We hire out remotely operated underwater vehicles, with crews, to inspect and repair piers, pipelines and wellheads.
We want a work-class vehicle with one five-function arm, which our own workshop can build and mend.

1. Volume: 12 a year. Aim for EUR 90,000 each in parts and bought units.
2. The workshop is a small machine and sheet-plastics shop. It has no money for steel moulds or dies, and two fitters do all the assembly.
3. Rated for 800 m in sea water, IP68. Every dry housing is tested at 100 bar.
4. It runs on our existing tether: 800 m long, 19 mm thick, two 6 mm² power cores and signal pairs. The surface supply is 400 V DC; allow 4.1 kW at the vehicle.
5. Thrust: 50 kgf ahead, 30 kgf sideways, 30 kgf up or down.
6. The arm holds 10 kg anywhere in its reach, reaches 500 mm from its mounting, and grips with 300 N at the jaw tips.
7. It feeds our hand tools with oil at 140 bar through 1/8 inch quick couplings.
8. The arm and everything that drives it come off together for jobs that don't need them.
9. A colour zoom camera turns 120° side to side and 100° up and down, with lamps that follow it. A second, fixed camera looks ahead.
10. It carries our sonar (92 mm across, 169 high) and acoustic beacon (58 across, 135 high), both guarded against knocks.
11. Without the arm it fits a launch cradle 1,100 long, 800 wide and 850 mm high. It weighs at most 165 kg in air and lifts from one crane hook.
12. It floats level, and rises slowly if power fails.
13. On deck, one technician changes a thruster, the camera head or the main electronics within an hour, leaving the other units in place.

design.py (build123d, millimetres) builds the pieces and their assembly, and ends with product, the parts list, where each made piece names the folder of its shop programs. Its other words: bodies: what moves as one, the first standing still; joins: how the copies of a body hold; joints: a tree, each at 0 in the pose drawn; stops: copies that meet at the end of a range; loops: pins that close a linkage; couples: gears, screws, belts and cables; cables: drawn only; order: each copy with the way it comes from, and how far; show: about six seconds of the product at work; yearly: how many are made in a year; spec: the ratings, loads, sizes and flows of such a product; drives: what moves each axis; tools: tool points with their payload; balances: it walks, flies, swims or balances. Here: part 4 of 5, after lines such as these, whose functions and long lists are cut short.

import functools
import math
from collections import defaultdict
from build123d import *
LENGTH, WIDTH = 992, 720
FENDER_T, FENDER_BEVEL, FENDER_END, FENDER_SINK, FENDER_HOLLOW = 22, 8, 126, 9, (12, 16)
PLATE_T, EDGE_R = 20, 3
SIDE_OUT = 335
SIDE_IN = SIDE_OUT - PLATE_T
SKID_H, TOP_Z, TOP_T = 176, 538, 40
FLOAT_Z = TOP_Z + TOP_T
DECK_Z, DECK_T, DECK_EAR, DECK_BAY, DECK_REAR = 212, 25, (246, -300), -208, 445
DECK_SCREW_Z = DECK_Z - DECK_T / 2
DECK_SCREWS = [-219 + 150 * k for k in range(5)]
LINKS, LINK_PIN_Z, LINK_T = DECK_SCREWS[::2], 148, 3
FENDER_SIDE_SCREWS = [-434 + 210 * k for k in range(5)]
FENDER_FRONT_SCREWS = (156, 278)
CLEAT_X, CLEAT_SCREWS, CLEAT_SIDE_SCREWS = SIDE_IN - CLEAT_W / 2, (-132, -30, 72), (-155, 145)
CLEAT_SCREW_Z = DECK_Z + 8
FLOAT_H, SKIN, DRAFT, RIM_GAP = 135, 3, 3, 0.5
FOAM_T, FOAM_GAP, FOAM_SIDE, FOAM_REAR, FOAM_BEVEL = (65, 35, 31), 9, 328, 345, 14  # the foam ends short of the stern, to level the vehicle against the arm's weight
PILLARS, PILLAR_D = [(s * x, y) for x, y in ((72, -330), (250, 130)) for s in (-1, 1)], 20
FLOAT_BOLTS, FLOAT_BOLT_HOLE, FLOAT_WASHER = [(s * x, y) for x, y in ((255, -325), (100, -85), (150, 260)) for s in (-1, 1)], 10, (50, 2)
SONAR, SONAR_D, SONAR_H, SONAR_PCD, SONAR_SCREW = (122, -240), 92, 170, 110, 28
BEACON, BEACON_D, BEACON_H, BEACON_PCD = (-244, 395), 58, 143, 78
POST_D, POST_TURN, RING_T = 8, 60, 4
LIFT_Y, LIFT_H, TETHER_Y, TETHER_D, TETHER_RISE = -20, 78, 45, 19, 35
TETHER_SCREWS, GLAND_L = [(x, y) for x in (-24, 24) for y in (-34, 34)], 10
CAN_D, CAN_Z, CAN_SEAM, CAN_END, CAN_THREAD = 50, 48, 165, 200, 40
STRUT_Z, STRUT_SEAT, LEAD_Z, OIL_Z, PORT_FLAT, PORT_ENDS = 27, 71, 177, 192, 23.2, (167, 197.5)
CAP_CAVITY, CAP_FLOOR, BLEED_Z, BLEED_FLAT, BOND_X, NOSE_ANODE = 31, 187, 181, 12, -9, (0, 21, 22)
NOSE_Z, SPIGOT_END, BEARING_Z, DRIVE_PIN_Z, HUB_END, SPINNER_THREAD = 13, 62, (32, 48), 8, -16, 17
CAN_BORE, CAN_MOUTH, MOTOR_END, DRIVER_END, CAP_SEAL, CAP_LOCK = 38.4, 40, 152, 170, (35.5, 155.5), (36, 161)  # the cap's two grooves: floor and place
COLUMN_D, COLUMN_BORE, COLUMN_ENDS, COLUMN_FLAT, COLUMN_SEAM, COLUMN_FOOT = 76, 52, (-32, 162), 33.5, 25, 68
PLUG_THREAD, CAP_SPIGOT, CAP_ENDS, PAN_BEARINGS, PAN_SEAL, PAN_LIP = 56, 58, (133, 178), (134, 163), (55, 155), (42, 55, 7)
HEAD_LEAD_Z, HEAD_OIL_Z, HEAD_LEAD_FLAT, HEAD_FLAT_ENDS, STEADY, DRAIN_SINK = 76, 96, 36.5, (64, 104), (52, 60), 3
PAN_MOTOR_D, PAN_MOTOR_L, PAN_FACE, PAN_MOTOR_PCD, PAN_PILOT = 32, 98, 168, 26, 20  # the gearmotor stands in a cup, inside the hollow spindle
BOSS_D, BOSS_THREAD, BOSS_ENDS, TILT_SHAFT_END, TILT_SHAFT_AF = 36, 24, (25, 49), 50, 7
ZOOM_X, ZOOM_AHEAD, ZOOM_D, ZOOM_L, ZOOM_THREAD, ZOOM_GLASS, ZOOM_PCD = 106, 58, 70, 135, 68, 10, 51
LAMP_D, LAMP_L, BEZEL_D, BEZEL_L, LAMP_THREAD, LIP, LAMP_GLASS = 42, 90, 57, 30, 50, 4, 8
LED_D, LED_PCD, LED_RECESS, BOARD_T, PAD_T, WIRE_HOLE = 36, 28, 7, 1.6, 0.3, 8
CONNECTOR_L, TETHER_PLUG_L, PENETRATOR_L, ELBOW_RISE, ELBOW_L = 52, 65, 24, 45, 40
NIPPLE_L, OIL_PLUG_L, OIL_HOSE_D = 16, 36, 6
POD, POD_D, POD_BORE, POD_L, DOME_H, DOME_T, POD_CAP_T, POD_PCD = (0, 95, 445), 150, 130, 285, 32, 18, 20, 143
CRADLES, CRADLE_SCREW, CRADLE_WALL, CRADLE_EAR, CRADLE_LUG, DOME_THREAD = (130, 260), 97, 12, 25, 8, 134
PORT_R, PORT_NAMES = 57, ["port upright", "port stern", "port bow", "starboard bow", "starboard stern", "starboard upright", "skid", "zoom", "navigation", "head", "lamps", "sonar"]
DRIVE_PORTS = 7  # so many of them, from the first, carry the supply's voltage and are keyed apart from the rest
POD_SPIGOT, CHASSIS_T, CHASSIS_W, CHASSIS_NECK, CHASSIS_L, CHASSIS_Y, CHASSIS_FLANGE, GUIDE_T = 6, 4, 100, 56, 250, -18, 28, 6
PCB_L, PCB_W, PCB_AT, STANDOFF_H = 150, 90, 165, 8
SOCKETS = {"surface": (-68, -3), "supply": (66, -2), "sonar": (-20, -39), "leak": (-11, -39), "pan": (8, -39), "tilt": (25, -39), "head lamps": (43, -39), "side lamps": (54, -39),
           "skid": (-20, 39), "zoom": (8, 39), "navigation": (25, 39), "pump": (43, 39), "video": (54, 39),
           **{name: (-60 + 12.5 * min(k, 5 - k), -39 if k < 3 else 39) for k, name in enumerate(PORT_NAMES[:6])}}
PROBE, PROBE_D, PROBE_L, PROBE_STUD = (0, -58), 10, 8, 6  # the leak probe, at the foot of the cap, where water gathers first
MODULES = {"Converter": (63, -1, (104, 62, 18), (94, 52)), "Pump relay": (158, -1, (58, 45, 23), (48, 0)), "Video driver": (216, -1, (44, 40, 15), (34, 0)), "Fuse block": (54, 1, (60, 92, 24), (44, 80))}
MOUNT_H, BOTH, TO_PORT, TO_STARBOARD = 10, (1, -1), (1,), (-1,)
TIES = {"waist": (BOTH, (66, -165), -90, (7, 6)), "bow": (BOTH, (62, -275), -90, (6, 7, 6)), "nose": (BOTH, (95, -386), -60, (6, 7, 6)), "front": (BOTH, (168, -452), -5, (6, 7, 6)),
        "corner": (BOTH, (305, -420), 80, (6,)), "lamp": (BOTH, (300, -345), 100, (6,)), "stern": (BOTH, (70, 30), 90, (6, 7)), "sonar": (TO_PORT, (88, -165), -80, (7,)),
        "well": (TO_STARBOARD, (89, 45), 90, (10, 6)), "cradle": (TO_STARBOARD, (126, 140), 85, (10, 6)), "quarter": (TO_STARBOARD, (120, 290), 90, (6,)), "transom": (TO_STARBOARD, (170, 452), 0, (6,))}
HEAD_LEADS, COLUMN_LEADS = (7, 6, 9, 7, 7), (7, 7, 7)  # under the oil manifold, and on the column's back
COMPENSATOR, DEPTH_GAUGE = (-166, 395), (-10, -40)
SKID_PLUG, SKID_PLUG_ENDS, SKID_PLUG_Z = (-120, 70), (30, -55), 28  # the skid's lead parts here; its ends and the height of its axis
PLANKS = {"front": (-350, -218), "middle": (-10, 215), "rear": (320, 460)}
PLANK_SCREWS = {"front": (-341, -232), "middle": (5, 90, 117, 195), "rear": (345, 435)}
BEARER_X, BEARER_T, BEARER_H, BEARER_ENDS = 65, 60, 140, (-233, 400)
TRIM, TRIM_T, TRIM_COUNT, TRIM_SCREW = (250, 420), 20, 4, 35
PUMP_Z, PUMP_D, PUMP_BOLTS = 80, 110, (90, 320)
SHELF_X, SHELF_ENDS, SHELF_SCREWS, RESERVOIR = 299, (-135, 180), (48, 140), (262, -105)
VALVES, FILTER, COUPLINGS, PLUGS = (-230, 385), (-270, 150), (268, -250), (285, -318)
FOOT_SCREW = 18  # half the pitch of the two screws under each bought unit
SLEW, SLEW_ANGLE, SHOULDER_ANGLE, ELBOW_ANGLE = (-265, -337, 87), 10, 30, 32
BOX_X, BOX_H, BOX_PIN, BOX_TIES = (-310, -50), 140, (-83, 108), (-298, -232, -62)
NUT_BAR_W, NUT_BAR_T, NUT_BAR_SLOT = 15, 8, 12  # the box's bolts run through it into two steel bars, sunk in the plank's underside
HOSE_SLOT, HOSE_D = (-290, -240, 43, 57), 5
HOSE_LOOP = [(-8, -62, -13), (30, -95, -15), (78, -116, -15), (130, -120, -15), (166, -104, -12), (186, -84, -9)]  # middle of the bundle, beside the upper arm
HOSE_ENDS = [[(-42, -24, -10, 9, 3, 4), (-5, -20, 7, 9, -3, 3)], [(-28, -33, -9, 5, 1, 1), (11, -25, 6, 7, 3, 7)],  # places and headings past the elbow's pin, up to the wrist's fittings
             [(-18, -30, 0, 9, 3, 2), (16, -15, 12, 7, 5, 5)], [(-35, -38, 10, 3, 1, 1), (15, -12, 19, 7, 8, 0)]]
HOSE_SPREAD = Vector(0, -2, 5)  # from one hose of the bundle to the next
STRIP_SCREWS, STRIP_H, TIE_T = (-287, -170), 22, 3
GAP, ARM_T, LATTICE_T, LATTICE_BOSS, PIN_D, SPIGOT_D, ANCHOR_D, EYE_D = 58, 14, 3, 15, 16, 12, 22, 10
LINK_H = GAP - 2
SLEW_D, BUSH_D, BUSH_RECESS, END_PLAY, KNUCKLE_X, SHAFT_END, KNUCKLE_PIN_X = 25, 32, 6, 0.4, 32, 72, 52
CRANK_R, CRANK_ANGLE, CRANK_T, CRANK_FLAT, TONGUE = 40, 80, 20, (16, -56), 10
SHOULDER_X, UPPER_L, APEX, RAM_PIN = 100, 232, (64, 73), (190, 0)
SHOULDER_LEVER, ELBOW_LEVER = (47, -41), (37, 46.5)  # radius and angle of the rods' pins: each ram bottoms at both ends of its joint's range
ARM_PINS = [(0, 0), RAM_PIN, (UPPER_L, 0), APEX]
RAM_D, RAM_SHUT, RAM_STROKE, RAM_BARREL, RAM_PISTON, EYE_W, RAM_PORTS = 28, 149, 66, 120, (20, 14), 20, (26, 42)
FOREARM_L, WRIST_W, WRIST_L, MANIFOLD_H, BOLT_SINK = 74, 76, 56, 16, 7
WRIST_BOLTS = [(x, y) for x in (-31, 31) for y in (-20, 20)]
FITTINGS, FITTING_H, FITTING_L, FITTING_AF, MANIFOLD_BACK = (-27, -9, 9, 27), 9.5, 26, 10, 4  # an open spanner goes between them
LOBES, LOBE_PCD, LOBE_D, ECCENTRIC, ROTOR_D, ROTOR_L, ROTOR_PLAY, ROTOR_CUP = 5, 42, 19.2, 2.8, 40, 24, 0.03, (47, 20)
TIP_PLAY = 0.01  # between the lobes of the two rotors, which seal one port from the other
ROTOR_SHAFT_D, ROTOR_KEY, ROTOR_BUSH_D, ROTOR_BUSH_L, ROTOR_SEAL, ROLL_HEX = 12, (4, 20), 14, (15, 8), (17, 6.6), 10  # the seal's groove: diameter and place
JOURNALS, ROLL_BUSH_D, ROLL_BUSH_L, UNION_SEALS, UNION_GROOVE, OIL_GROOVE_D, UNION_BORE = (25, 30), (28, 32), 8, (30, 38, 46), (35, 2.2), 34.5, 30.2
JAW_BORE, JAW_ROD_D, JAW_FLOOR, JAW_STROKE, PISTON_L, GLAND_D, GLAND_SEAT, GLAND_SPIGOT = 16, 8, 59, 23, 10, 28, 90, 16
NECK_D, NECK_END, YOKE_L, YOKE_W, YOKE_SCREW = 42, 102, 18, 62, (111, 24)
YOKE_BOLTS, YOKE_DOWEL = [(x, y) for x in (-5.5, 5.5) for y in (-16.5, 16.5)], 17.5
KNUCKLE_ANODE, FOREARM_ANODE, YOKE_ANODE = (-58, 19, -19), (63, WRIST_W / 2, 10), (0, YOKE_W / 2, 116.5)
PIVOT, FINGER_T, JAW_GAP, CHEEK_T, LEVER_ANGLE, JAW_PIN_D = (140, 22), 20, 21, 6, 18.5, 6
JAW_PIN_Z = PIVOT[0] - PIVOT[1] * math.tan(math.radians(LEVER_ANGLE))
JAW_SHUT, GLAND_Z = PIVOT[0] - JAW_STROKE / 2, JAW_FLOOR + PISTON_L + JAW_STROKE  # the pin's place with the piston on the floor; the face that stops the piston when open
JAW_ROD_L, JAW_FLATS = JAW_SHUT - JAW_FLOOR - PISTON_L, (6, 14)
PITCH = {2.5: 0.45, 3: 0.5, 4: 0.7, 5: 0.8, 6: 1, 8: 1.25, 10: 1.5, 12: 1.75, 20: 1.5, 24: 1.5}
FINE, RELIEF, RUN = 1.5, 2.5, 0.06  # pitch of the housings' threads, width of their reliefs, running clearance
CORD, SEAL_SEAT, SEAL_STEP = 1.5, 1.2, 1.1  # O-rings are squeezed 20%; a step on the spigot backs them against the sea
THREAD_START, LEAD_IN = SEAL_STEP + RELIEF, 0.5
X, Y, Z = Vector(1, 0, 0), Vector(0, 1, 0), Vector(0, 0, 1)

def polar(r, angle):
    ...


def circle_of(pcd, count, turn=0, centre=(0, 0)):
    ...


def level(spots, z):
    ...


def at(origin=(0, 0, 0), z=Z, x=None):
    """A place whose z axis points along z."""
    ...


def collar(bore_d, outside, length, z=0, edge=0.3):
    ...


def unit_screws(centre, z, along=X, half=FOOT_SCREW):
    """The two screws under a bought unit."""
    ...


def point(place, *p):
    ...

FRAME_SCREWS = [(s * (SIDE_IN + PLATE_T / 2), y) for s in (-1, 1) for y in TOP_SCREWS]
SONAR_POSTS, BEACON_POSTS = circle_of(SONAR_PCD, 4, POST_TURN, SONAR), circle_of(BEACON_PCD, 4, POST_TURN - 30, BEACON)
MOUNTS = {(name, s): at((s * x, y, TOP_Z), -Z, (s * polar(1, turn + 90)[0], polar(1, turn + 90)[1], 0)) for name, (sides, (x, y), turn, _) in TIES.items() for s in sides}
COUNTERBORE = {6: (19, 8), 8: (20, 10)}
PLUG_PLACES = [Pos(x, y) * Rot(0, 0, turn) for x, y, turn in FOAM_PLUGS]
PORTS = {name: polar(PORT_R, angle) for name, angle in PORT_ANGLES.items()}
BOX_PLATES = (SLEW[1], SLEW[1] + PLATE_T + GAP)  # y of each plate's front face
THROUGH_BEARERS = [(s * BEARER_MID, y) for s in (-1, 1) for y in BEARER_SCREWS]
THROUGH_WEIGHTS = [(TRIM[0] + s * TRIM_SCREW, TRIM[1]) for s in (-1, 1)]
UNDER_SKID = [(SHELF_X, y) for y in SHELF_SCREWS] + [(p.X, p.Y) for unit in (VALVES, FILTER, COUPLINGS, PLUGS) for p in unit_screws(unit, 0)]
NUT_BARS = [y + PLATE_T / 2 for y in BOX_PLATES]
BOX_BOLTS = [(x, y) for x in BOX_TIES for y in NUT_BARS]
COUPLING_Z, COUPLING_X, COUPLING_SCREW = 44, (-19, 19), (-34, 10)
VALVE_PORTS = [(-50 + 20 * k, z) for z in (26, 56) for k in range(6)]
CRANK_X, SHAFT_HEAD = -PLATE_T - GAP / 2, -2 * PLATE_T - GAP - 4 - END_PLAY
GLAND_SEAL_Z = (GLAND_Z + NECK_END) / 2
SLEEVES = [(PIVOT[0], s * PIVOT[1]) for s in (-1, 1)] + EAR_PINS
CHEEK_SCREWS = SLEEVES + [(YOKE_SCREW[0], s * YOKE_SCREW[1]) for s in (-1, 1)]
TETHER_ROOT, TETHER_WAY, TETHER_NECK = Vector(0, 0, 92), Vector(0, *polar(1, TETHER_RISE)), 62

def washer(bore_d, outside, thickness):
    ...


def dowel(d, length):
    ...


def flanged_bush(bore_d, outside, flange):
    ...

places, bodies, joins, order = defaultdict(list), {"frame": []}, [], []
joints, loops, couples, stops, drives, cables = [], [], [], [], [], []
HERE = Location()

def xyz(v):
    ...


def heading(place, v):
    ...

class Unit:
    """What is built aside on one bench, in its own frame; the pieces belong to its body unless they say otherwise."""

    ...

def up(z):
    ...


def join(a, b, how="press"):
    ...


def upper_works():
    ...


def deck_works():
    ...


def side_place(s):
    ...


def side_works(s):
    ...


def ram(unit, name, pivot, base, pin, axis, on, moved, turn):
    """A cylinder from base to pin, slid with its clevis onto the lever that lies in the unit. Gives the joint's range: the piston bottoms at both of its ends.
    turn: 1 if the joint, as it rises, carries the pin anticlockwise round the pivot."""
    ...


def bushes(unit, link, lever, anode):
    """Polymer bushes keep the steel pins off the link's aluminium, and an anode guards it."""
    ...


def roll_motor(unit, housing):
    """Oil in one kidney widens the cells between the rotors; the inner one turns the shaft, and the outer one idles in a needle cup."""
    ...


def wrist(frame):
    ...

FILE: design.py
def jaws(unit, spindle):
    head, foot_z = Unit("jaw cylinder", unit.frame, "roll"), JAW_PIN_Z - JAW_ROD_L - PISTON_L
    yoke, gland = head.put("Yoke"), head.put("Jaw gland", HERE, -Z, 10)
    join(gland, yoke), join(head.put("Yoke dowel", Pos(0, YOKE_DOWEL, NECK_END - 6), -Z, 10), yoke)
    head.put("Gland O-ring", up(GLAND_SEAL_Z), -Z, 8)
    head.put("Rod O-ring", up(GLAND_SEAL_Z), -Z, 8)
    stem = head.put("Jaw rod", up(JAW_PIN_Z), Z, 62, "grip")
    piston = head.put("Jaw piston", up(foot_z), -Z, 12, "grip")
    head.put("Piston O-ring", up(foot_z + PISTON_L / 2), -Z, 8, "grip")
    head.each("Button anode", [YOKE_ANODE], Y, 10)
    unit.take(head, Z, 45)
    unit.each("Cap screw M4x20", level(YOKE_BOLTS, NECK_END + YOKE_L - 6), Z, 30, "roll")
    join(unit.put("Jaw pin", at((-FINGER_T / 2, 0, JAW_PIN_Z), X), X, 25, "grip"), stem)
    swing = math.ceil(math.degrees(math.atan(JAW_STROKE / 2 / PIVOT[1])))
    for name, s in (("upper finger", 1), ("lower finger", -1)):
        pivot = Vector(0, s * PIVOT[1], PIVOT[0])
        finger = Unit(name, unit.frame * at(pivot, X * -s, Z), name)
        claw = finger.put("Finger")
        for side in (-1, 1):
            join(finger.put("Eye bush", at(z=Z * side), Z * side, 12), claw)
        unit.take(finger, X * -s, 25)
        unit.hinge(name, "roll", pivot, X * -s, [LEVER_ANGLE - swing, LEVER_ANGLE + swing])
        loops.append({"between": [name, "grip"], "type": "slot", "at": xyz(point(unit.frame, 0, 0, JAW_PIN_Z)), "axis": xyz(heading(unit.frame, X)),
                      "along": xyz(heading(unit.frame, (Z * JAW_PIN_Z - pivot).normalized()))})
    outside = JAW_GAP / 2 + CHEEK_T
    unit.put("Cheek", at((outside, 0, 0), -X, Z), X, 10, "roll")
    unit.step([unit.copy("Jaw sleeve", at((0, y, z), X), "roll") for z, y in SLEEVES], -X, 25)
    unit.each("Button screw M5x12", [(outside, y, z) for z, y in CHEEK_SCREWS], X, body="roll")
    unit.put("Cheek", at((-JAW_GAP / 2, 0, 0), -X, Z), -X, 10, "roll")
    unit.each("Button screw M5x12", [(-outside, y, z) for z, y in CHEEK_SCREWS], -X, body="roll")
    span = [round(JAW_SHUT + stroke - JAW_PIN_Z, 2) for stroke in (0, JAW_STROKE)]
    unit.hinge("grip", "roll", (0, 0, JAW_PIN_Z), Z, span, "slide")
    stops.extend({"joint": "grip", "at": end, "between": [piston, other]} for end, other in zip(span, (spindle, gland)))
    drives.append({"joint": "grip", "by": [spindle, piston], "rated": 1900, "peak": 2110, "speed": 20, "brake": True})


def arm():
    rolled = at(SLEW, (*polar(1, 90 - SLEW_ANGLE)[:1], 0, polar(1, 90 - SLEW_ANGLE)[1]), -Y)
    shoulder = rolled * Pos(SHOULDER_X, 0, 0)
    upper = shoulder * Rot(0, 0, SHOULDER_ANGLE)
    fore = upper * Pos(UPPER_L, 0, 0) * Rot(0, 0, ELBOW_ANGLE)
    hand = fore * at((FOREARM_L, 0, 0), X)

    box = Unit("slew box", at((0, SLEW[1], 0), -Y))
    axis, mid, back = Vector(SLEW[0], SLEW[2], 0), CRANK_X, -2 * PLATE_T - GAP
    front = box.put("Box front")
    join(box.put("Front bush", Pos(axis - Z * BUSH_RECESS), Z, 25), front)
    join(box.put("Anchor bush", Pos(*BOX_PIN, -PLATE_T), Z, 25), front)
    box.put("Wear strip", HERE, Z, 10)
    box.each("Button screw M5x16", [(x, PLATE_T + STRIP_H / 2, TIE_T) for x in STRIP_SCREWS])
    box.put("Arm pin", Pos(*BOX_PIN, mid), -Z, 18)
    box.put("Spacer", at((*BOX_PIN, mid + EYE_W / 2 + 0.2)), -Z, 76)
    lever = Unit("slew lever", box.frame, "slew")
    crank = lever.put("Crank", Pos(axis + Z * mid) * Rot(0, 0, CRANK_ANGLE))
    slew_span = ram(lever, "slew", axis + Z * mid, (*BOX_PIN, mid), axis + Vector(*polar(CRANK_R, CRANK_ANGLE), mid), Z, "frame", "slew", -1)
    box.take(lever, -Z, 60)
    box.put("Spacer", at((*BOX_PIN, mid - EYE_W / 2 - 0.2), -Z), -Z, 38)
    rear = box.put("Box back", up(-PLATE_T - GAP), -Z, 18)
    join(box.put("Rear bush", at(axis + Z * back, -Z), -Z, 25), rear)
    join(box.put("Anchor bush", Pos(*BOX_PIN, back), -Z, 25), rear)
    for z, s in ((0, 1), (back, -1)):
        box.each("Washer M6", [(*BOX_PIN, z)], Z * s, 10)
        box.each("Button screw M6x20", [(*BOX_PIN, z + 2 * s)], Z * s)
    box.put("Slew shaft", Pos(axis) * Rot(0, 0, -SLEW_ANGLE), -Z, SHAFT_END - back + 10, "slew")
    across = Vector(*polar(1, CRANK_ANGLE + 90))
    join(box.put("Crank pin", at(axis + Z * mid - across * 18, across), across, 42, "slew"), crank)

    knuckle = Unit("knuckle", shoulder, "slew")
    block = knuckle.put("Knuckle")
    bushes(knuckle, block, SHOULDER_LEVER, KNUCKLE_ANODE)
    shoulder_span = ram(knuckle, "shoulder", (0, 0, 0), point(Rot(0, 0, SHOULDER_ANGLE), *RAM_PIN, 0), polar(*SHOULDER_LEVER), Z, "shoulder", "slew", -1)
    forearm = Unit("forearm", fore, "elbow")
    housing = forearm.put("Forearm")
    bushes(forearm, housing, ELBOW_LEVER, FOREARM_ANODE)
    elbow_span = ram(forearm, "elbow", (0, 0, 0), point(fore.inverse() * upper, *APEX, 0), polar(*ELBOW_LEVER), -Z, "shoulder", "elbow", 1)

    link = Unit("arm", upper, "shoulder")
    face = GAP / 2 + ARM_T
    link.put("Arm plate", up(-face))
    link.each("Arm pin", level(ARM_PINS, 0), Z, 18)
    link.put("Lattice", up(-face - LATTICE_T), -Z, 10)
    link.each("Wide washer M6", level(ARM_PINS, -face - LATTICE_T), -Z, 10)
    link.each("Button screw M6x16", level(ARM_PINS, -face - LATTICE_T - 1.6), -Z)
    link.step([link.copy("Spacer", at((*p, -EYE_W / 2 - 0.2), -Z)) for p in (RAM_PIN, APEX)], Z, 76)
    link.take(knuckle, Z, 80)
    link.take(forearm, Z, 80)
    link.each("Spacer", level((RAM_PIN, APEX), EYE_W / 2 + 0.2), Z, 38)
    link.put("Arm plate", up(GAP / 2), Z, 18)
    link.put("Lattice", up(face), Z, 10)
    link.each("Wide washer M6", level(ARM_PINS, face + LATTICE_T), Z, 10)
    link.each("Button screw M6x16", level(ARM_PINS, face + LATTICE_T + 1.6))
    link.frame, link.body = hand, "elbow"
    roll = wrist(hand)
    roll_motor(link, housing)
    link.take(roll, Z, 34)
    link.each("Cap screw M6x60", level(WRIST_BOLTS, WRIST_L - BOLT_SINK), Z, 70)
    jaws(link, roll.spindle)
    box.take(link, Z, 45)
    box.frame = rolled
    join(box.put("Knuckle pin", Pos(KNUCKLE_PIN_X, 0, -25), Z, 58, "slew"), block)

    box.hinge("slew", "frame", (0, 0, 0), -X, slew_span)
    knuckle.hinge("shoulder", "slew", (0, 0, 0), Z, shoulder_span)
    forearm.hinge("elbow", "shoulder", (0, 0, 0), Z, elbow_span)
    box.upper, box.hand, box.rolled = upper, hand, rolled
    box.barrels = {"slew": lever.barrel, "shoulder": knuckle.barrel, "elbow": forearm.barrel}
    return box

def skid_works():
    unit = Unit("skid")
    unit.put("Skid side", side_place(-1))
    for name in PLANKS:
        unit.put(f"{name.title()} plank", HERE, X, 10)
    unit.put("Skid side", side_place(1), X, 10)
    for s in (-1, 1):
        unit.each("Button screw M6x40", [(s * SIDE_OUT, y, PLATE_T / 2) for row in PLANK_SCREWS.values() for y in row], X * s)
    power = Unit("pump set")
    power.put("Pump", up(PUMP_Z))
    for s in (-1, 1):
        power.put("Bearer", at((BEARER_X if s > 0 else -BEARER_X - BEARER_T, 0, 0), X), X * s, 10)
        power.each("Washer screw M8x75", [(s * (BEARER_X + BEARER_T), y, PUMP_Z) for y in PUMP_BOLTS], X * s)
    unit.take(power, Z, 20)
    tank = Unit("reservoir")
    tank.put("Shelf", up(PLATE_T))
    tank.put("Reservoir", Pos(*RESERVOIR, 2 * PLATE_T), Z, 10)
    tank.each("Countersunk screw M6x35", unit_screws(RESERVOIR, PLATE_T), -Z)
    unit.take(tank, Z, 160)
    for s in (-1, 1):
        unit.each("Hexagon bolt M8x45", [(s * SIDE_IN, y, LINK_PIN_Z) for y in LINKS], X * -s)
    tools = Unit("tool couplings", at((*COUPLINGS, PLATE_T), -Y))
    tools.put("Coupling block")
    for x in COUPLING_X:
        tools.step([tools.copy(piece, Pos(x, COUPLING_Z, PLATE_T / 2)) for piece in ("Coupling", "Coupling handle")], Z, 34)
    tools.each("Wide washer M6", [(*COUPLING_SCREW, PLATE_T / 2)], Z, 10)
    tools.each("Button screw M6x16", [(*COUPLING_SCREW, PLATE_T / 2 + 1.6)])
    for piece, spot in (("Valve pack", VALVES), ("Filter", FILTER), ("Parking plugs", PLUGS)):
        unit.put(piece, Pos(*spot, PLATE_T), Z, 20)
    unit.take(tools, Z, 20)
    unit.arm = arm()
    unit.take(unit.arm, Z, 20)
    unit.each("Box tie", [(x, sum(NUT_BARS) / 2, BOX_H) for x in BOX_TIES], Z, 10)
    unit.each("Wide washer M8", level(BOX_BOLTS, BOX_H + TIE_T), Z, 10)
    unit.step([unit.copy("Nut bar", Pos(0, y, NUT_BAR_SLOT - NUT_BAR_T)) for y in NUT_BARS], -Z, 15)
    unit.each("Hexagon bolt M8x140", level(BOX_BOLTS, BOX_H + TIE_T + 2))  # they lie on both sides of the slew shaft, so no thread in plastic holds the arm
    unit.each("Countersunk screw M6x35", level(UNDER_SKID[:-2], 0), -Z)
    unit.each("Countersunk screw M6x30", level(UNDER_SKID[-2:], 0), -Z)
    unit.put("Skid cover", up(BEARER_H), Z, 40)
    unit.each("Washer screw M6x150", level(THROUGH_BEARERS, BEARER_H + PLATE_T - COUNTERBORE[6][1]))
    stack = PLATE_T + TRIM_COUNT * TRIM_T
    for k in range(TRIM_COUNT):
        unit.put("Trim weight", Pos(*TRIM, PLATE_T + k * TRIM_T), Y, 80)
    unit.each("Plain washer M8", level(THROUGH_WEIGHTS, stack), Z, 10)
    unit.each("Cap screw M8x100", level(THROUGH_WEIGHTS, stack + 1.6))
    return unit


def vehicle():
    unit = Unit("vehicle")
    unit.works, unit.sides = upper_works(), {s: side_works(s) for s in (-1, 1)}
    unit.take(unit.works)
    unit.take(unit.sides[-1], -X, 110)
    unit.take(deck_works(), X, 20)
    unit.take(unit.sides[1], X, 110)
    unit.each("Washer screw M8x50", level(FRAME_SCREWS, FLOAT_Z - COUNTERBORE[8][1]), Z, 64)
    for s in (-1, 1):
        unit.each("Button screw M8x40", [(s * SIDE_OUT, y, DECK_SCREW_Z) for y in DECK_SCREWS if y not in LINKS], X * s)
        unit.each("Button screw M5x30", [(s * SIDE_OUT, y, CLEAT_SCREW_Z) for y in CLEAT_SIDE_SCREWS], X * s)
        unit.put("Fender", up(TOP_Z + TOP_T / 2) * Rot(0, 90 - 90 * s, 0), Vector(s, -1, 0).normalized(), 30)
        unit.each("Countersunk screw M6x30", [(s * (WIDTH / 2 - FENDER_SINK), y, TOP_Z + TOP_T / 2) for y in FENDER_SIDE_SCREWS], X * s)
        unit.each("Countersunk screw M6x30", [(s * x, FENDER_SINK - LENGTH / 2, TOP_Z + TOP_T / 2) for x in FENDER_FRONT_SCREWS], -Y)
    foam = Unit("lower float")
    slab = foam.put("Lower float", up(FLOAT_Z))
    for plug in foam.step([foam.copy("Float plug", up(TOP_Z) * p) for p in PLUG_PLACES], -Z, 10):
        join(plug, slab, "glue")  # epoxy
    unit.take(foam, Z, SONAR_H + TOP_T + 10)
    crown, washers = Unit("upper float"), FLOAT_Z + sum(FOAM_T[:2])
    join(crown.put("Middle float", up(FLOAT_Z + FOAM_T[0])), crown.put("Upper float", up(washers), Z, 10), "glue")  # epoxy
    unit.take(crown, Z, SONAR_H)
    unit.each("Float washer", level(FLOAT_BOLTS, washers), Z, FOAM_T[2] + 5)  # the foam lifts the frame by these bolts, not by the fairing
    unit.each("Cap screw M8x120", level(FLOAT_BOLTS, washers + FLOAT_WASHER[1]), Z, 155)
    unit.put("Fairing", up(FLOAT_Z), Z, SONAR_H + 10)
    unit.each("Wide washer M6", level(PILLARS, FLOAT_Z + FLOAT_H), Z, 10)
    unit.each("Button screw M6x20", level(PILLARS, FLOAT_Z + FLOAT_H + 1.6))
    for piece, spot, posts, height, turn in (("Sonar ring", SONAR, SONAR_POSTS, SONAR_H, POST_TURN), ("Beacon ring", BEACON, BEACON_POSTS, BEACON_H, POST_TURN - 30)):
        unit.put(piece, Pos(*spot, FLOAT_Z + height) * Rot(0, 0, turn), Z, 10)
        unit.each("Countersunk screw M5x12", level(posts, FLOAT_Z + height + RING_T))
    return unit


def whole():
    unit = Unit("all")
    unit.skid, unit.vehicle = skid_works(), vehicle()
    unit.take(unit.skid)
    unit.take(unit.vehicle, Z, 40)
    for s in (-1, 1):
        outside = s * (SIDE_OUT + LINK_T)
        unit.step([unit.copy("Link plate", at((outside if s < 0 else s * SIDE_OUT, y, DECK_SCREW_Z), X)) for y in LINKS], X * s, 26)
        unit.each("Button screw M8x40", [(outside, y, DECK_SCREW_Z) for y in LINKS], X * s)
        unit.each("Plain washer M8", [(outside, y, LINK_PIN_Z) for y in LINKS], X * s, 26)
        unit.each("Lock nut M8", [(outside + s * 1.6, y, LINK_PIN_Z) for y in LINKS], X * s, 26)
    order.extend(unit.steps)
    return unit


rov = whole()


# ================================================================ Cables and hoses
# Supply: the surface unit, with its stop button, contactor, 25 A breaker and insulation monitor, feeds 400 V DC into the tether; the button cuts every drive.
# 800 m of 2 x 6 mm2 are 4.7 ohm: at the rated 4.1 kW, 12 A flow and 344 V arrive, and the thrusters' drivers are limited to keep to that. Every load works from 250 to 420 V.
# Tether, termination (40 A), a lead of 2 x 4 mm2, the middle connector (40 A), wires of 4 mm2, fuse block (40 A). From there one fused pair of 0.75 mm2 goes to each thruster's
# own driver (1.5 A, limited to 1.55 A), to the converter (0.7 A) and, through its relay, to the pump (2 A). Each lead's earth core runs from a lug in the thruster's cap to the block's bar, and that to the pod's stud.
# 24 V, 8 A: converter to the control board, where every branch has a resettable fuse and a plug of its own: valve pack with depth gauge and oil level sensor (2 A), zoom camera, navigation camera, sonar,
# video driver, pump relay, two dimmed pairs of lamps (limited on their boards to 1.55 A a pair; a tenth in air), pan and tilt (0.5 A each, with a potentiometer on each output shaft). 5 V, 0.3 A: on the board.
# RS485: an isolated line to the surface; a bus, with resistors in each branch, to the thrusters, valve pack, depth gauge, the compensator's level sensor and the zoom camera's zoom and focus.
# The sonar has its own pair in the tether, and the video driver has two more, one for each camera.
# Water in the housing bridges the leak probe's two contacts; the controller reports that, and its own temperature, to the surface.
def cable(d, through, finish="black rubber"):
    """through: points, (point, direction) or (body, point[, direction]); a point without a direction lies smoothly between its neighbours."""
    rows = []
    for item in through:
        body, item = (item[0], item[1:]) if isinstance(item, tuple) and isinstance(item[0], str) else ("frame", item)
        item = (item,) if isinstance(item, Vector) or not isinstance(item[0], (Vector, tuple)) else item
        rows.append((body, Vector(item[0]), Vector(item[1]) if len(item) > 1 else None))
    ways = [way or (p - rows[max(k - 1, 0)][1]).normalized() + (rows[min(k + 1, len(rows) - 1)][1] - p).normalized() if 0 < k < len(rows) - 1 else way for k, (_, p, way) in enumerate(rows)]
    cables.append({"d": d, "finish": finish, "through": [[body, xyz(p), xyz(way.normalized())] for (body, p, _), way in zip(rows, ways)]})


def on(body, place, p, way=None):
    return (body, point(place, *p), *([heading(place, way)] if way else []))


def into(body, place, lead=0):
    """The end of a cable on the tip of a connector, with a straight lead before it."""
    return [on(body, place, (0, 0, z), -Z) for z in [lead] * (lead > 0) + [0]]


def tie(body, mount, leads, way):
    """A tie through a mount's slot, round leads that lie side by side on it. Gives the place of each lead."""
    thick, half = max(leads), sum(leads) / 2
    r, middle, slot = thick / 2 + 1, MOUNT_H + thick / 2, MOUNT_H - 3.5
    end = max(half + 1, 8)
    ring = [((0, slot), (1, 0)), ((6, slot), (1, 0)), ((end, middle), (0, 1)), ((end - r, middle + r), (-1, 0))]
    ring += [((-x, z), (u, -w)) for (x, z), (u, w) in reversed(ring)]
    cable(2, [on(body, mount, (x, 0, z), (u, 0, w)) for (x, z), (u, w) in ring], "#3a3d40 plastic")
    return [on(body, mount, (sum(leads[:k]) + d / 2 - half, 0, middle), way) for k, d in enumerate(leads)]


def bent(radius, *corners, place=HERE, body="frame"):
    """A tied-down run: straight from corner to corner, with a bend at each."""
    p = [Vector(c) for c in corners]
    rows = [(p[0], p[1] - p[0])]
    for before, corner, after in zip(p, p[1:], p[2:]):
        a, b = (corner - before).normalized(), (after - corner).normalized()
        reach = radius * math.tan(math.radians(a.get_angle(b)) / 2)
        rows += [(corner - a * reach, a), (corner + b * reach, b)] * (reach > 0.5)
    return [on(body, place, spot, way) for spot, way in [*rows, (p[-1], p[-1] - p[-2])]]


# Places and headings along the loops: for the pan in the vehicle's frame, for the tilt in the head's
HEAD_LOOPS = {"lead": [((-23, -188, 462), (-1, 0.1, -0.6)), ((-44, -176, 432), (-0.2, 0.1, -1)), ((-13, -204, 401), (1, -0.8, 0.7))],
              "oil": [((44, -229, 509), (1, -0.2, -0.8)), ((63, -217, 474), (-0.1, 0.6, -1)), ((39, -204, 446), (-1, -0.1, -0.4))],
              "zoom": [((-44, -235, 502), (-0.3, -1, -0.3)), ((-45, -264, 481), (0.3, -0.7, -1))],
              "lower": [((61, -203, 487), (1, -0.8, -0.6)), ((58, -245, 449), (-1, -0.8, -0.9))], "upper": [((54, -188, 480), (1, -0.2, 0.1)), ((80, -216, 453), (0, -0.6, -1))]}
TILT_LOOPS = {"zoom": [(-12, 92, -52, 0, 1, -0.1), (-34, 152, -12, -0.3, 0.2, 1)], "lower": [(22, 82, -68, 0.6, 1, -0.2), (75, 140, -52, 0.5, 0.1, 1)], "upper": [(36, 88, -35, 0.5, 1, -0.1), (80, 138, 4, 0.4, 0, 1)]}
WIRES = ("red plastic", "black plastic", "green and yellow plastic")
SIGNAL = ("white plastic", "blue plastic")


def pod_wiring(pod):
    """In the chassis's frame. Wires from the lower ports, and those to the units underneath, pass beside the chassis. Each plug is drawn with two of its cores"""
    gap, over, board = CHASSIS_W / 2 + 6, 37, CHASSIS_T + STANDOFF_H + BOARD_T
    block, (length, _, height) = MODULES["Fuse block"][0], MODULES["Fuse block"][2]
    lid, face = CHASSIS_T + height, block - length / 2
    wire = lambda d, colour, *corners: cable(d, bent(3.2 * d, *corners, place=pod.tray), colour)

    def port(name, core, past=True):
        """Out of a connector, and up beside the chassis if it lies below."""
        x, y = PORTS.get(name, (0, 0))
        u, v = polar(3 if name in PORTS else 6, 60 * core)
        side, start = math.copysign(gap, -x), 10 if name in PORTS else 16
        run = [(along, u - x, v + y - CHASSIS_Y) for along in (start - POD_CAP_T - POD_SPIGOT, 12)]
        return run + [(50, side + u / 2, v - 4), (85, side + u / 2, v + over)] * (past and y < 0)

    def plug(name, pin):
        x, y = SOCKETS[name]
        spot = (PCB_AT + x + 2.5 * pin, y) if abs(y) > PCB_W / 4 else (PCB_AT + x, y + (3.96 if name == "supply" else 2.5) * pin)
        return [(*spot, over), (*spot, board)]

    def beside(name, x, side):
        """Into the side of a unit under the chassis."""
        middle, _, (_, width, thick), _ = MODULES[name]
        return [(middle + x, side * y, -thick / 2) for y in (gap, width / 2)]

    for pin in (0, 1):
        power, signal = WIRES[pin], SIGNAL[pin]
        wire(3.6, power, port("tether", 3 * pin)[0], (face, *port("tether", 3 * pin)[0][1:]))
        wire(1.5, signal, *port("tether", 1 + pin), (12, 3 - 6 * pin, over), *plug("surface", pin))
        wire(1.5, signal, *((along, 3 * pin - 1.5, PROBE[1] - CHASSIS_Y) for along in (PROBE_L, 18)), (58, 2 * pin - gap, -8), (93, 2 * pin - gap, over), *plug("leak", pin))
        for name in PORT_NAMES[:6]:
            wire(1.5, signal, *port(name, 3 + pin), *plug(name, 1 + pin))
        for name, sockets in (("skid", ["skid"]), ("zoom", ["zoom"]), ("navigation", ["navigation"]), ("head", ["pan", "tilt"]), ("lamps", ["head lamps", "side lamps"]), ("sonar", ["sonar"])):
            for k, socket in enumerate(sockets):
                wire(1.7, power, *port(name, 3 + 2 * k + pin), *plug(socket, pin))
        for name, x, side, fuse in (("Converter", 8, -1, 17), ("Pump relay", -20, 1, 17)):
            feed = block + fuse + 4 * pin
            drop = [(feed, side * gap, -12)] * (name != "Converter")
            wire(2, power, *((feed, side * y, z) for y, z in ((36, lid), (36, over + 2), (gap, over + 2))), *drop, *beside(name, x + 4 * pin, side))
        wire(2, power, *port("skid", pin)[:3], *beside("Pump relay", 4 * pin, 1))
        for name, x, side, socket, d in (("Converter", 40, -1, "supply", 2.5), ("Pump relay", 20, 1, "pump", 1.5), ("Video driver", -14, 1, "video", 1.5)):
            out = beside(name, x + 4 * pin, side)
            wire(d, power, *reversed(out), (*out[0][:2], over), *plug(socket, pin))
    for name in PORT_NAMES[:DRIVE_PORTS]:
        for core, colour in enumerate(WIRES):
            spot = (block - 14 + 9 * core, -0.65 * PORTS[name][0])
            if name != "skid":
                wire(2, colour, *port(name, core), (*spot, lid + 16), (*spot, lid))
    wire(2, WIRES[2], *port("skid", 2, False), (block - 20, gap, lid + 14), (block - 20, 40, lid + 14), (block - 20, 40, lid))
    wire(3.6, WIRES[2], port("tether", 4.5)[0], (face, *port("tether", 4.5)[0][1:]))
    barrel = (pod.tray.inverse() * pod.earth * Pos(-13, 0, 2.5)).position
    wire(3, WIRES[2], barrel, barrel + Y * 12, (face + 6, barrel.Y + 12, barrel.Z), (face + 6, barrel.Y + 12, lid))
    middle, _, (_, _, thick), _ = MODULES["Video driver"]
    for k, name in enumerate(("zoom", "navigation")):
        wire(2, "grey plastic", *port(name, 0, False), (60, 16 - 6 * k, -32), (middle, 16 - 6 * k, -32), (middle, 16 - 6 * k, -thick))
    uplink = [*port("tether", 5.5), (12, -gap, 18), (24, -gap, -8)]
    wire(2, "grey plastic", *uplink, (60, -30, -32), (middle, -10, -32), (middle, -10, -thick))
    wire(2, "grey plastic", *uplink[:2], (12, -40, 18), (12, *port("sonar", 0)[0][1:]), port("sonar", 0)[0])


def harness():
    works, arm_ = rov.vehicle.works, rov.skid.arm
    head, pod, yellow = works.head, works.pod, "#f0c040 rubber"
    inlet = Vector(0, TETHER_Y, FLOAT_Z) + TETHER_ROOT + TETHER_WAY * TETHER_NECK
    arch = [(inlet, TETHER_WAY), ((0, 190, 740), (0, 1, 0.23)), ((0, 330, 754), (0, 1, -0.03)), ((0, 500, 727), (0, 1, -0.33))]
    cable(TETHER_D, [*arch, (0, 605, 672), ((0, 660, 590), (0, 0.4, -1))], yellow)
    cable(TETHER_D + 5, arch[:3], yellow)  # a sleeve keeps it from kinking, held by two bands
    for spot, way in arch[1:3]:
        cable(TETHER_D + 6, [(Vector(spot) + Vector(way) * along, way) for along in (-4, 4)], "#d8dadc plastic")
    pod_wiring(pod)

    # The leads are solid and moulded. They leave the pod's cap forward, and are tied under the top plate, away from the nozzles' mouths
    tip = {name: point(pod.frame, x, y, POD_CAP_T + CONNECTOR_L) for name, (x, y) in PORTS.items()}
    leave = lambda name, run=0: [(tip[name], -Y)] + [(tip[name] - Y * run, -Y)] * (run > 0)
    tied = {(name, s): tie("frame", mount, TIES[name][3], Y * s) for (name, s), mount in MOUNTS.items()}
    shared, column = tie("frame", works.oil.mount, HEAD_LEADS, Y), tie("pan", head.mount, COLUMN_LEADS, Y)
    hose = lambda name, *through: cable(OIL_HOSE_D, [on("frame", works.oil.tips[name], (0, 0, 0), Z), *through], "#c8b070 plastic")
    feed = point(pod.frame, 0, 0, POD_CAP_T + TETHER_PLUG_L)
    cable(12, bent(36, feed, feed - Y * 38, feed + Vector(0, -38, 74), (0, TETHER_Y, feed.Z + 74), (0, TETHER_Y, FLOAT_Z - GLAND_L)), yellow)
    splice = tip["lamps"] - Y * 40  # one moulded splice shares the lamps' lead among the four
    cable(8, leave("lamps", 40))
    # Each thruster has a lead from the pod and, beside it, a hose from the oil manifold
    for side, s in (("port", 1), ("starboard", -1)):
        bow, stern, upright = (works.thrusters[f"{side} {where}"] for where in ("bow", "stern", "upright"))
        via = lambda x, y, z, *way: ((s * x, y, z), (s * way[0], *way[1:]))
        forward = lambda lane: [tied[name, s][lane] for name in ("bow", "nose", "front")]
        cable(7, [*leave(f"{side} upright", 15), via(85, -22, 442, 1, 0, -0.6), *into("frame", upright.lead, lead=22)])
        hose(f"{side} upright", via(28, -57, 467, 0.3, 0.4, -1), via(91, -14, 405, 1, 0.6, -0.2), *into("frame", upright.oil, lead=15))
        cable(7, [*leave(f"{side} stern"), via(55, 1, 506, 0.7, 0.2, 1), tied["stern", s][1], via(112, 94, 500, 1, 0.6, -0.3), *into("frame", stern.lead, lead=15)])
        hose(f"{side} stern", via(62, -45, 524, 0.6, 1, 0), tied["stern", s][0], via(116, 84, 499, 1, 0.6, -0.3), *into("frame", stern.oil, lead=15))
        cable(7, [*leave(f"{side} bow", 60), via(48, -90, 508, 1, -1.3, 0.3), tied["waist", s][0], *forward(1), via(222, -432, 510, 0.1, 1, -0.3), *into("frame", bow.lead, lead=5)])
        hose(f"{side} bow", *forward(0), via(204, -442, 503, 0.1, 1, -0.6), *into("frame", bow.oil, lead=5))
        cable(6, [(splice, -Y), via(60, -85, 455, 0.3, -0.5, 1), tied["waist", s][1], *forward(2), via(260, -456, 530, 1, 0, 0), tied["corner", s][0], tied["lamp", s][0],
                  via(286, -298, 505, -0.3, 0.6, -1), *into("frame", rov.vehicle.sides[s].lamp.lead)])
    cable(7, [*leave("sonar", 45), ((80, -85, 475), (0.3, -0.8, 1)), tied["sonar", 1][0], *bent(22, (108, -205, 524), (*SONAR, 524), (*SONAR, FLOAT_Z - GLAND_L))])
    cable(6, [*leave("navigation", 20), ((-10, -80, 445), (0, -1, 1)), shared[1], ((-6, -204, 506), (0.1, -1, 0.4)), ((-2, -252, 540), (0.1, -0.7, 1)), *into("frame", works.nav.lead, lead=22)])
    # The head's leads hang in two loops: from the manifold's tie to the column for the pan, and from the column's tie to camera and lamps for the tilt
    pan = lambda *p: on("pan", head.frame, p[:3], p[3:])
    cable(9, [*leave("head", 20), ((6, -80, 445), (0, -1, 1)), shared[2], *HEAD_LOOPS["lead"], *into("pan", head.lead, lead=10)])
    hose("head", *HEAD_LOOPS["oil"], *into("pan", head.oil, lead=10))
    cable(7, [*leave("zoom", 20), ((-26, -80, 452), (0.2, -1, 1)), shared[0], *HEAD_LOOPS["zoom"], column[0], *(pan(*p) for p in TILT_LOOPS["zoom"]), *into("tilt", head.zoom.lead, lead=10)])
    for k, (name, lamp) in enumerate(zip(("lower", "upper"), reversed(head.lamps))):
        cable(7, [(splice, -Y), ((20 + 10 * k, -84 + 6 * k, 452), (-0.2, -1, 1)), shared[3 + k], *HEAD_LOOPS[name], column[1 + k], *(pan(*p) for p in TILT_LOOPS[name]), *into("tilt", lamp.lead, lead=10)])
    # The skid's lead drops at the starboard quarter, parts in a moulded splice to the depth gauge and the compensator's level sensor, and goes on by way of a plug on the deck to the valve pack and the pump
    splice, ahead, branch, valves = Vector(-200, 190, 235), (0.7, -0.7, -0.3), Vector(-138, 60, 110), Pos(*VALVES, PLATE_T)
    cable(10, [*leave("skid", 10), ((-82, -38, 472), (-0.5, 0, 1.1)), tied["well", -1][0], tied["cradle", -1][0], ((-178, 190, 465), (-0.7, 0.1, -1)), (-238, 205, 390), (-250, 235, 300), (splice, ahead)])
    plug, (rear, front) = Vector(*SKID_PLUG, DECK_Z + SKID_PLUG_Z), SKID_PLUG_ENDS
    cable(10, [(splice, ahead), (plug + Y * rear, -Y)])
    cable(10, bent(32, plug + Y * front, (plug.X, -45, plug.Z), (-138, -45, 110), branch, (-138, 270, 110), *(point(valves, 64, y, 70) for y in (-80, -55))))
    cable(5, [(splice, ahead), (-95, 130, 262), ((DEPTH_GAUGE[0] - 20, DEPTH_GAUGE[1] + 40, DECK_Z + 40), -Y)])
    cable(5, [(splice, -Vector(ahead)), (-226, 240, 240), ((COMPENSATOR[0] - 45, COMPENSATOR[1] - 42, DECK_Z + 45), Y)])
    cable(8, bent(26, branch, branch + Y * 30, (-146, 200, 96), (-146, 450, 84), (0, 450, PUMP_Z), (0, PUMP_BOLTS[1] + 50, PUMP_Z)))
    # The compensator keeps the manifold's oil 0.4 bar above the sea
    outlet = Vector(COMPENSATOR[0] - 94, COMPENSATOR[1], DECK_Z + 45)
    hose("compensator", ((-68, -58, 524), (-0.8, 1, 0)), *(tied[name, -1][-1] for name in ("well", "cradle", "quarter")), ((-112, 410, 525), Y), tied["transom", -1][0],
         *bent(22, (-240, 452, 525), (-290, 448, 520), outlet - X * 36, outlet))

    # Pigtails inside the housings; the RS485 and video cores that run beside them are not drawn
    entry, lug = PORT_FLAT + PENETRATOR_L, (BOND_X + 13, 0, CAP_FLOOR - 2.5)
    for one in works.thrusters.values():
        for side, colour in zip((-1.9, 1.9), WIRES):
            cable(1.8, bent(5.5, (entry, side, LEAD_Z), (4, side, LEAD_Z), (4, side, DRIVER_END), place=one.motor), colour)
        # The earth core ends in the lug on the cap, and a tail from the same lug bonds the motor
        cable(1.8, [on("frame", one.motor, p, -X) for p in ((entry, 0, LEAD_Z + 1.5), (CAP_CAVITY / 2, 0, LEAD_Z + 1.5), lug)], WIRES[2])
        cable(1.8, [on("frame", one.motor, lug, X), on("frame", one.motor, (10.5, -5, DRIVER_END + 7), (0, -0.3, -1)), on("frame", one.motor, (10.5, -6, DRIVER_END), -Z)], WIRES[2])
    for one, back in [(lamp, 0) for lamp in head.lamps + [side.lamp for side in rov.vehicle.sides.values()]] + [(works.nav, 30), (head.zoom, 90)]:
        for side, colour in zip((-2.1, 2.1), WIRES):
            cable(1.7, [on(one.body, one.frame, (side, 0, (one.frame.inverse() * one.back).position.Z + 10), Z), on(one.body, one.frame, (side, 0, one.inside - back), Z)], colour)
    for (x, rise), colour in zip(((-0.7, 1.9), (0.7, 1.9), (-1.4, 0.7), (0, 0.7), (1.4, 0.7)), (*WIRES[:2], *SIGNAL, "grey plastic")):  # two cores for each motor, three for its potentiometer
        start, bend = HEAD_LEAD_FLAT + PENETRATOR_L, 19.5 + rise
        cable(1.3, bent(4, (x, start, HEAD_LEAD_Z + rise), (x, PAN_MOTOR_D / 2, HEAD_LEAD_Z + rise), place=head.frame, body="pan"), colour)
        cable(1.3, bent(4, (x, start, HEAD_LEAD_Z - rise), (x, bend, HEAD_LEAD_Z - rise), (x, bend, STEADY[1]), place=head.frame, body="pan"), colour)

    # Oil: reservoir, pump, filter, valve pack; from there two hoses to each cylinder and to the tool couplings, and four to the wrist. All keep out of the upright thrusters' jets
    port = lambda k: on("frame", valves, (VALVE_PORTS[k][0], -69, VALVE_PORTS[k][1]), -Y)
    blue = "#28588c rubber"
    tank = Vector(*RESERVOIR, 2 * PLATE_T + 62)
    cable(9, bent(28, tank + Vector(-98, -28, 25), (30, -133, 127), (0, -90, PUMP_Z), (0, PUMP_BOLTS[0] - 135, PUMP_Z)), blue)
    cable(7, [((-20, PUMP_BOLTS[0] - 135, PUMP_Z + 15), -Y), (-40, -125, 128), (-95, -150, 142), (-190, -125, 120), (-285, -70, 85), (-294, 20, 68), ((FILTER[0], FILTER[1] - 52, PLATE_T + 46), Y)])
    cable(7, [((FILTER[0], FILTER[1] + 55, PLATE_T + 46), Y), (-288, 280, 80), on("frame", valves, (-63, -55, 68), Y)])
    cable(7, [on("frame", valves, (70, 40, 20), X), (-120, 435, 36), (100, 435, 40), (142, 370, 50), *bent(22, (140, 280, 50), (140, 20, 50), tank + Vector(-126, 30, 0), tank + Vector(-98, 30, 0))], blue)
    for k, x in enumerate(COUPLING_X):
        cable(8, [on("frame", valves, (70, 22 + 11 * k, 50), X), (-115, 420 + 10 * k, 75), (100, 424 + 10 * k, 95), (142 + 10 * k, 392, 108), (140 + 10 * k, 300, 120), (138 + 10 * k, -60, 130), (150 + 16 * k, -165 - 8 * k, 108),
                  (COUPLINGS[0] + x - 30, -186, 76), ((COUPLINGS[0] + x, COUPLINGS[1] + 20, PLATE_T + COUPLING_Z), -Y)], blue)

    def to_box(k, slot):
        x, z = HOSE_SLOT[0] + 7 + 9 * (slot // 2), HOSE_SLOT[2] + 4 + 6 * (slot % 2)
        lane_x, lane_z = -146 + 6 * (k // 6), 36 + 6 * (k % 6)
        shift, rise = 7 * (slot % 2), 10 * (slot // 2)  # the bundle's slack lies along the skid's side
        slack = [((-215, -78 - shift, 38 + rise), -X), ((shift - 306, -140, 40 + rise), -Y)]
        return [port(k), ((lane_x, 130, lane_z), -Y), ((lane_x, -30, lane_z), -Y), *slack, ((x, BOX_PLATES[1] + PLATE_T + 15, z), -Y)], ((x, SLEW[1] - 4, z), -Y), (x, z)

    nipple = lambda name, k: on(f"{name} barrel", arm_.barrels[name], (RAM_PORTS[k], RAM_D / 2 + 8, 0), -Y)
    fore, aside = arm_.hand * at((0, 0, -FOREARM_L), Y, Z), lambda out: Vector(out[0]) + Vector(-22, -46, 3)  # under the knuckle's corner
    for k, s in enumerate(FITTINGS):
        start, out, _ = to_box((0, 1, 7, 6)[k], k)  # the outer pair, for the roll, on one station; the inner pair, for the jaws, on the next
        loop = [on("shoulder", arm_.upper, Vector(p) + HOSE_SPREAD * (k - 1.5)) for p in HOSE_LOOP]
        cable(HOSE_D, [*start, out, aside(out), *loop, *(on("elbow", fore, p[:3], p[3:]) for p in HOSE_ENDS[k]), on("elbow", fore, (FOREARM_L + MANIFOLD_BACK - 1 - FITTING_L, s, LINK_H / 2 + FITTING_H), X)])
    for before, p, after in zip(*([Vector(p) for p in HOSE_LOOP[k:]] for k in range(3))):  # ties round the bundle
        way = ((p - before).normalized() + (after - p).normalized()).normalized()
        band = arm_.upper * at(p, way, HOSE_SPREAD - way * way.dot(HOSE_SPREAD))
        half, r = 1.5 * HOSE_SPREAD.length, HOSE_D / 2 + 1
        cable(2, [on("shoulder", band, Vector(*polar(r, a)) + X * s * half, Vector(*polar(1, a + 90))) for s, a in ((1, -90), (1, 0), (1, 90), (-1, 90), (-1, 180), (-1, 270), (1, 270))], "#3a3d40 plastic")
    for k in (0, 1):
        start, out, _ = to_box(2 + 6 * k, 4 + k)
        cable(HOSE_D, [*start, out, aside(out), on("shoulder", arm_.upper, (-14, -54, -26 + 6 * k)), on("shoulder", arm_.upper, (50, -94 + 6 * k, -20)), on("shoulder", arm_.upper, (120 - 10 * k, -96 + 8 * k, -14)), nipple("shoulder", k)])
        start, out, _ = to_box(3 + 6 * k, 8 + k)
        cable(HOSE_D, [*start, out, on("slew", arm_.rolled, (45, 40, -22 + 6 * k)), on("shoulder", arm_.upper, (10, 36, -8 + 8 * k)), on("shoulder", arm_.upper, (58 + 10 * k, 14 - 4 * k, 0)), nipple("elbow", k)])
        start, _, (x, z) = to_box(4 + 6 * k, 6 + k)
        cable(HOSE_D, [*start, ((x, BOX_PLATES[1] - 2, z), -Y), ((x + 40, SLEW[1] + PLATE_T + GAP / 2, z - 8), X), (-160 + 6 * (1 - k), SLEW[1] + PLATE_T + GAP / 2, 44 + 8 * k), nipple("slew", k)])


harness()

# ================================================================ Pieces
def thread(male_, d, z0, z1, pitch=None, centre=(0, 0)):
    return {"male": male_, "d": d, "pitch": pitch or PITCH.get(d, FINE), "from": [*centre, z0], "to": [*centre, z1]}


def tapped(d, spots, way, depth):
    return [{"male": False, "d": d, "pitch": PITCH[d], "from": xyz(p), "to": xyz(Vector(p) + way * depth)} for p in spots]


def feet(along=X, depth=16, half=FOOT_SCREW):
    return tapped(6, unit_screws((0, 0), 0, along, half), Z, depth)


shapes, pieces = {}, {}


def made(name, material, finish, **words):
    folder = name.lower().replace(" ", "_")
    shapes[name], pieces[name] = globals()["make_" + folder], {"folder": folder, "material": material, "finish": finish, **words}


def bought(name, sold_as, shape=None, **words):
    shapes[name], pieces[name] = shape or globals()["make_" + name.lower().replace(" ", "_")], {"bought": sold_as, **words}


STEEL, ALLOY, ACETAL = "stainless steel 316", "aluminium 6061-T6", "acetal (POM)"
WHITE, BLACK, BRIGHT, ANODISED, GREY, YELLOW = "#eceeee plastic", "#1c1e20 plastic", "stainless steel", "#24272a anodised", "#a4a6a4 anodised", "#f0c814 plastic"
for name in ("Side frame", "Deck", "Top plate", "Skid side", "Front plank", "Middle plank", "Rear plank", "Skid cover", "Coupling block", "Cradle", "Chassis guide"):
    made(name, "PP", WHITE)
made("Shelf", "PP", "#cdbfa6 plastic")
made("Fender", "rubber EPDM", "#2c3136 rubber")
made("Fairing", "ASA", YELLOW)

for name in ("Lower float", "Middle float", "Upper float", "Float plug", "Bearer"):
    made(name, "foam", "#a8927e plastic")  # rigid buoyancy foam of 0.35 g/cm3, rated for 800 m
for name in ("Box front", "Box back", "Arm plate"):
    made(name, "HDPE", BLACK)
for name in ("Saddle", "Well bracket", "Lamp clamp", "Lamp bracket", "Nose clamp", "Guard plug", "Oil manifold"):
    made(name, ACETAL, BLACK)
for name in ("Front bush", "Rear bush", "Spacer", "Float pillar"):
    made(name, ACETAL, WHITE)
made("Nozzle", "PA12", "#2448a8 plastic")
for name in ("Trim weight", "Guard tube", "Lift post", "Sonar post", "Beacon post", "Sonar ring", "Beacon ring", "Link plate", "Tilt shaft", "Box tie", "Wear strip", "Slew shaft", "Lattice", "Arm pin", "Jaw sleeve",
             "Lamp plate", "Anchor bush", "Pan cap", "Pan spindle", "Rotor shaft", "Nut bar"):
    made(name, STEEL, BRIGHT)  # pins and shafts from cold-drawn bar
made("Roll spindle", STEEL, "#34383c paint")  # a dark PTFE coat on its neck; journals, bores and threads are masked
for name in ("Deck cleat", "Pod cap"):
    made(name, ALLOY, GREY)
for name in ("Lamp seat", "Camera seat", "Zoom seat", "Motor cup"):
    made(name, ALLOY, "aluminium")
for name in ("Zoom clamp", "Thruster cap", "Knuckle", "Forearm", "Port plate", "Wrist block", "Manifold", "Yoke", "Cheek", "Finger"):
    made(name, ALLOY, ANODISED)
for name in ("Crank", "Jaw gland"):
    made(name, "phosphor bronze", "bronze")
made("Chassis", "aluminium 5052-H32", "aluminium")
made("LED board", "FR4", "#e6e2b4 plastic")
made("Control board", "FR4", "#1f6b3c plastic")
# Pieces that screw into each other
made("Thruster can", ALLOY, ANODISED, threads=[thread(False, CAN_THREAD, CAN_Z + SEAL_SEAT, CAN_Z + 15.4)])
made("Thruster nose", ALLOY, ANODISED, threads=[thread(True, CAN_THREAD, SPIGOT_END, CAN_Z + THREAD_START)])
made("Propeller shaft", STEEL, BRIGHT, threads=[thread(True, 8, HUB_END - SPINNER_THREAD, HUB_END - 1)])
made("Spinner", ACETAL, BLACK, threads=[thread(False, 8, HUB_END, HUB_END - SPINNER_THREAD - 2)])
made("Lamp body", STEEL, BRIGHT, threads=[thread(True, LAMP_THREAD, -LIP - LAMP_GLASS - SEAL_SEAT, 3 - BEZEL_L), thread(False, 12, -LAMP_L, 12 - LAMP_L)])
made("Lamp bezel", STEEL, BRIGHT, threads=[thread(False, LAMP_THREAD, -BEZEL_L, -LIP - LAMP_GLASS)])
made("Zoom body", STEEL, BRIGHT, threads=[thread(True, ZOOM_THREAD, -LIP - ZOOM_GLASS - SEAL_SEAT, RELIEF - BEZEL_L - 2), thread(False, 12, -ZOOM_L, 12 - ZOOM_L)])
made("Zoom bezel", STEEL, BRIGHT, threads=[thread(False, ZOOM_THREAD, -BEZEL_L, -LIP - ZOOM_GLASS)])
made("Column", STEEL, BRIGHT, threads=[thread(False, PLUG_THREAD, COLUMN_ENDS[0] + SEAL_SEAT, COLUMN_ENDS[0] + 12.4)]
     + [t for s in (-1, 1) for t in tapped(BOSS_THREAD, [(s * (COLUMN_FLAT - SEAL_SEAT), 0, 0)], X * -s, 9)])
made("Column plug", STEEL, BRIGHT, threads=[thread(True, PLUG_THREAD, COLUMN_ENDS[0] + 11, COLUMN_ENDS[0] + THREAD_START)])
made("Tilt boss", STEEL, BRIGHT, threads=[thread(True, BOSS_THREAD, BOSS_ENDS[0], COLUMN_FLAT - THREAD_START)])
made("Pod tube", ALLOY, GREY, threads=[thread(False, DOME_THREAD, SEAL_SEAT - POD_L, 14.4 - POD_L)])
made("Pod dome", ALLOY, GREY, threads=[thread(True, DOME_THREAD, 13, THREAD_START)])
made("Jaw rod", STEEL, BRIGHT, threads=[thread(True, 6, 0.5 - JAW_ROD_L - PISTON_L, -JAW_ROD_L - 2)])
made("Jaw piston", "phosphor bronze", "bronze", threads=[thread(False, 6, PISTON_L, 0)])
# Chosen at assembly
made("Rotor shim", STEEL, BRIGHT)

for name, grams in (("Thruster motor", 620), ("Thruster motor output", 7)):
    bought(name, "brushless geared motor 38 mm 4:1, 400 V 480 W in oil, with Hall sensors and RS485 driver", grams=grams, finish="steel")  # wound to order; the oil takes its heat to the can
for name, grams, words in (("Pan motor", 390, {"threads": tapped(3, level(circle_of(PAN_MOTOR_PCD, 4), 0), Z, 6)}), ("Pan motor output", 6, {})):
    bought(name, "DC geared motor 32 mm 411:1, 24 V 10 W, with potentiometer on its output", grams=grams, finish="steel", **words)
for name, grams in (("Tilt motor", 340), ("Tilt motor output", 40)):
    bought(name, "DC right-angle geared motor with hollow shaft 500:1, 24 V 10 W, with potentiometer on its output", grams=grams, finish="steel")
for name, grams in (("Outer rotor", 120), ("Inner rotor", 54)):
    bought(name, f"gerotor rotor set {ROTOR_D} x {ROTOR_L}, 4 and 5 lobes, hardened, ground and matched to {TIP_PLAY} at the tips, 9.3 cm3, 140 bar", grams=grams, finish="steel")
bought("Needle cup", "drawn-cup needle roller bearing HK 4020, 40 x 47 x 20", lambda: collar(ROTOR_D + ROTOR_PLAY, ROTOR_CUP[0] + 0.03, ROTOR_CUP[1]), grams=39, finish="steel")
for name, length in zip(("Rear rotor bush", "Front rotor bush"), ROTOR_BUSH_L):
    bought(name, f"steel-backed PTFE plain bearing {ROTOR_SHAFT_D} x {ROTOR_BUSH_D} x {length}, 140 MPa", functools.partial(collar, ROTOR_SHAFT_D, ROTOR_BUSH_D + 0.04, length), grams=length / 3, finish="bronze")
bought("Rotor key", "parallel key DIN 6885 A {0} x {0} x {1}".format(*ROTOR_KEY), material="steel C45", finish="steel")
bought("Expander plug", "expander sealing plug 4 x 4, 350 bar, stainless", lambda: dowel(4.04, 4), material=STEEL, finish=BRIGHT)
bought("Ram barrel", "hydraulic cylinder 20/10 x 66, double-acting, 140 bar", grams=190, finish=ANODISED)
bought("Ram rod", "hydraulic cylinder 20/10 x 66, double-acting, 140 bar", grams=150, finish=BRIGHT, threads=tapped(6, [(0, 0, -TONGUE / 2 - 0.2)], -Z, 5.8))
bought("Clevis screw", "shoulder screw 8 x 16, M6, A4", finish=BRIGHT, material=STEEL, threads=[thread(True, 6, -TONGUE / 2 - 0.2, -11)])  # its thread is cut off flush with the clevis
bought("Nozzle strut", "shoulder screw 6 x 50, M5, A4", finish=BRIGHT, material=STEEL, threads=[thread(True, 5, -50, -58)])  # its thread is shortened to 8
bought("Pivot bush", "flanged polymer plain bearing 16 x 18 x 17", finish="#d8d0b0 plastic", material=ACETAL, grams=1.5)
bought("Eye bush", "polymer plain bearing 8 x 10 x 10, 80 MPa", lambda: collar(8, EYE_D + 0.04, TONGUE, edge=0.2), finish="#d8d0b0 plastic", material=ACETAL, grams=0.4)
for name, inside, outside in zip(("Rear roll bush", "Front roll bush"), JOURNALS, ROLL_BUSH_D):
    bought(name, f"flanged polymer plain bearing {inside} x {outside} x {ROLL_BUSH_L}, 80 MPa", functools.partial(flanged_bush, inside, outside, outside + 6), finish="#d8d0b0 plastic", material=ACETAL, grams=2)
for name in ("Right propeller", "Left propeller"):
    bought(name, f"three-blade propeller 120 x 95, {name.split()[0].lower()}-handed, stainless", finish=BRIGHT, material=STEEL, grams=195)
bought("Pump", "submersible hydraulic power unit 400 V DC 600 W, 140 bar 1.8 l/min, with relief valve", grams=8500, finish=BRIGHT,
       threads=[t for s in (-1, 1) for t in tapped(8, [(s * BEARER_X, y, 0) for y in PUMP_BOLTS], X * -s, 18)])
bought("Reservoir", "spring-loaded oil tank, 1 litre", grams=2300, finish="#c23c14 plastic", threads=feet())
# Its flow controls are set in l/min to 0.3 on each ram's full side and 0.22 on its rod side (25 deg/s), 0.5 for the roll (45 rpm), and 0.24 to open and 0.18 to shut the jaws (20 mm/s)
bought("Valve pack", "six-station solenoid valve pack 24 V, 140 bar, with a pressure-compensated flow control valve 0.1-2 l/min and a counterbalance valve on each line, and RS485 driver", grams=4200, finish="#8a8c90 paint", threads=feet())
bought("Filter", "hydraulic pressure filter 10 um, 140 bar", grams=550, finish=ANODISED, threads=feet())
bought("Parking plugs", "parking block with three blanking plugs for quick couplings", grams=180, finish="#77787a paint", threads=feet(depth=12))
bought("Coupling", "hydraulic quick coupling 1/8 inch with shut-off handle, bulkhead M12", grams=105, finish=BRIGHT, threads=[thread(True, 12, 0, -PLATE_T)])
bought("Coupling handle", pieces["Coupling"]["bought"], grams=5, finish=BLACK)
bought("Hose fitting", "hydraulic hose fitting M8, for 5 mm microbore hose", grams=14, finish=BRIGHT, threads=[thread(True, 8, 0, -8)])
bought("Bonded seal", "bonded seal M8, 8 x 13 x 1, A4 and NBR", lambda: washer(8, 13, 1), finish=BRIGHT, material=STEEL)
bought("Sonar", "scanning sonar 24 V 10 W, 1000 m", grams=2600, finish="#2c4f9c plastic", threads=feet(half=SONAR_SCREW))
bought("Beacon", "self-contained acoustic positioning beacon", grams=750, finish=BLACK, threads=feet())
bought("Strobe", "self-contained xenon recovery flasher", grams=400, finish="#d8dce0 plastic", threads=tapped(6, [(0, 0, 0)], Z, 16))
bought("Compensator", "oil compensator 0.4 l, 0.4 bar, with clamp, relief valve and RS485 level sensor 24 V", grams=900, finish=BLACK, threads=feet(Y))
bought("Depth gauge", "depth and heading sensor 24 V, piezoresistive, 100 bar", grams=380, finish=BLACK, threads=feet())
bought("Skid plug", "underwater in-line connector pair on a foot, 600 V 10 A, with keyed plug, locking sleeve and a blanking cap for each half", grams=90, finish="#c8201c plastic", threads=feet(Y))
bought("Tether termination", "tether termination with power inlet socket, 400 V DC supply 40 A, for 19 mm cable, 300 kgf", grams=1300, finish=BRIGHT, threads=tapped(8, level(TETHER_SCREWS, 0), Z, 12))
bought("Eye bolt", "lifting eye bolt DIN 580 M12, A4", finish=BRIGHT, material=STEEL, threads=[thread(True, 12, 0, -20.5)])
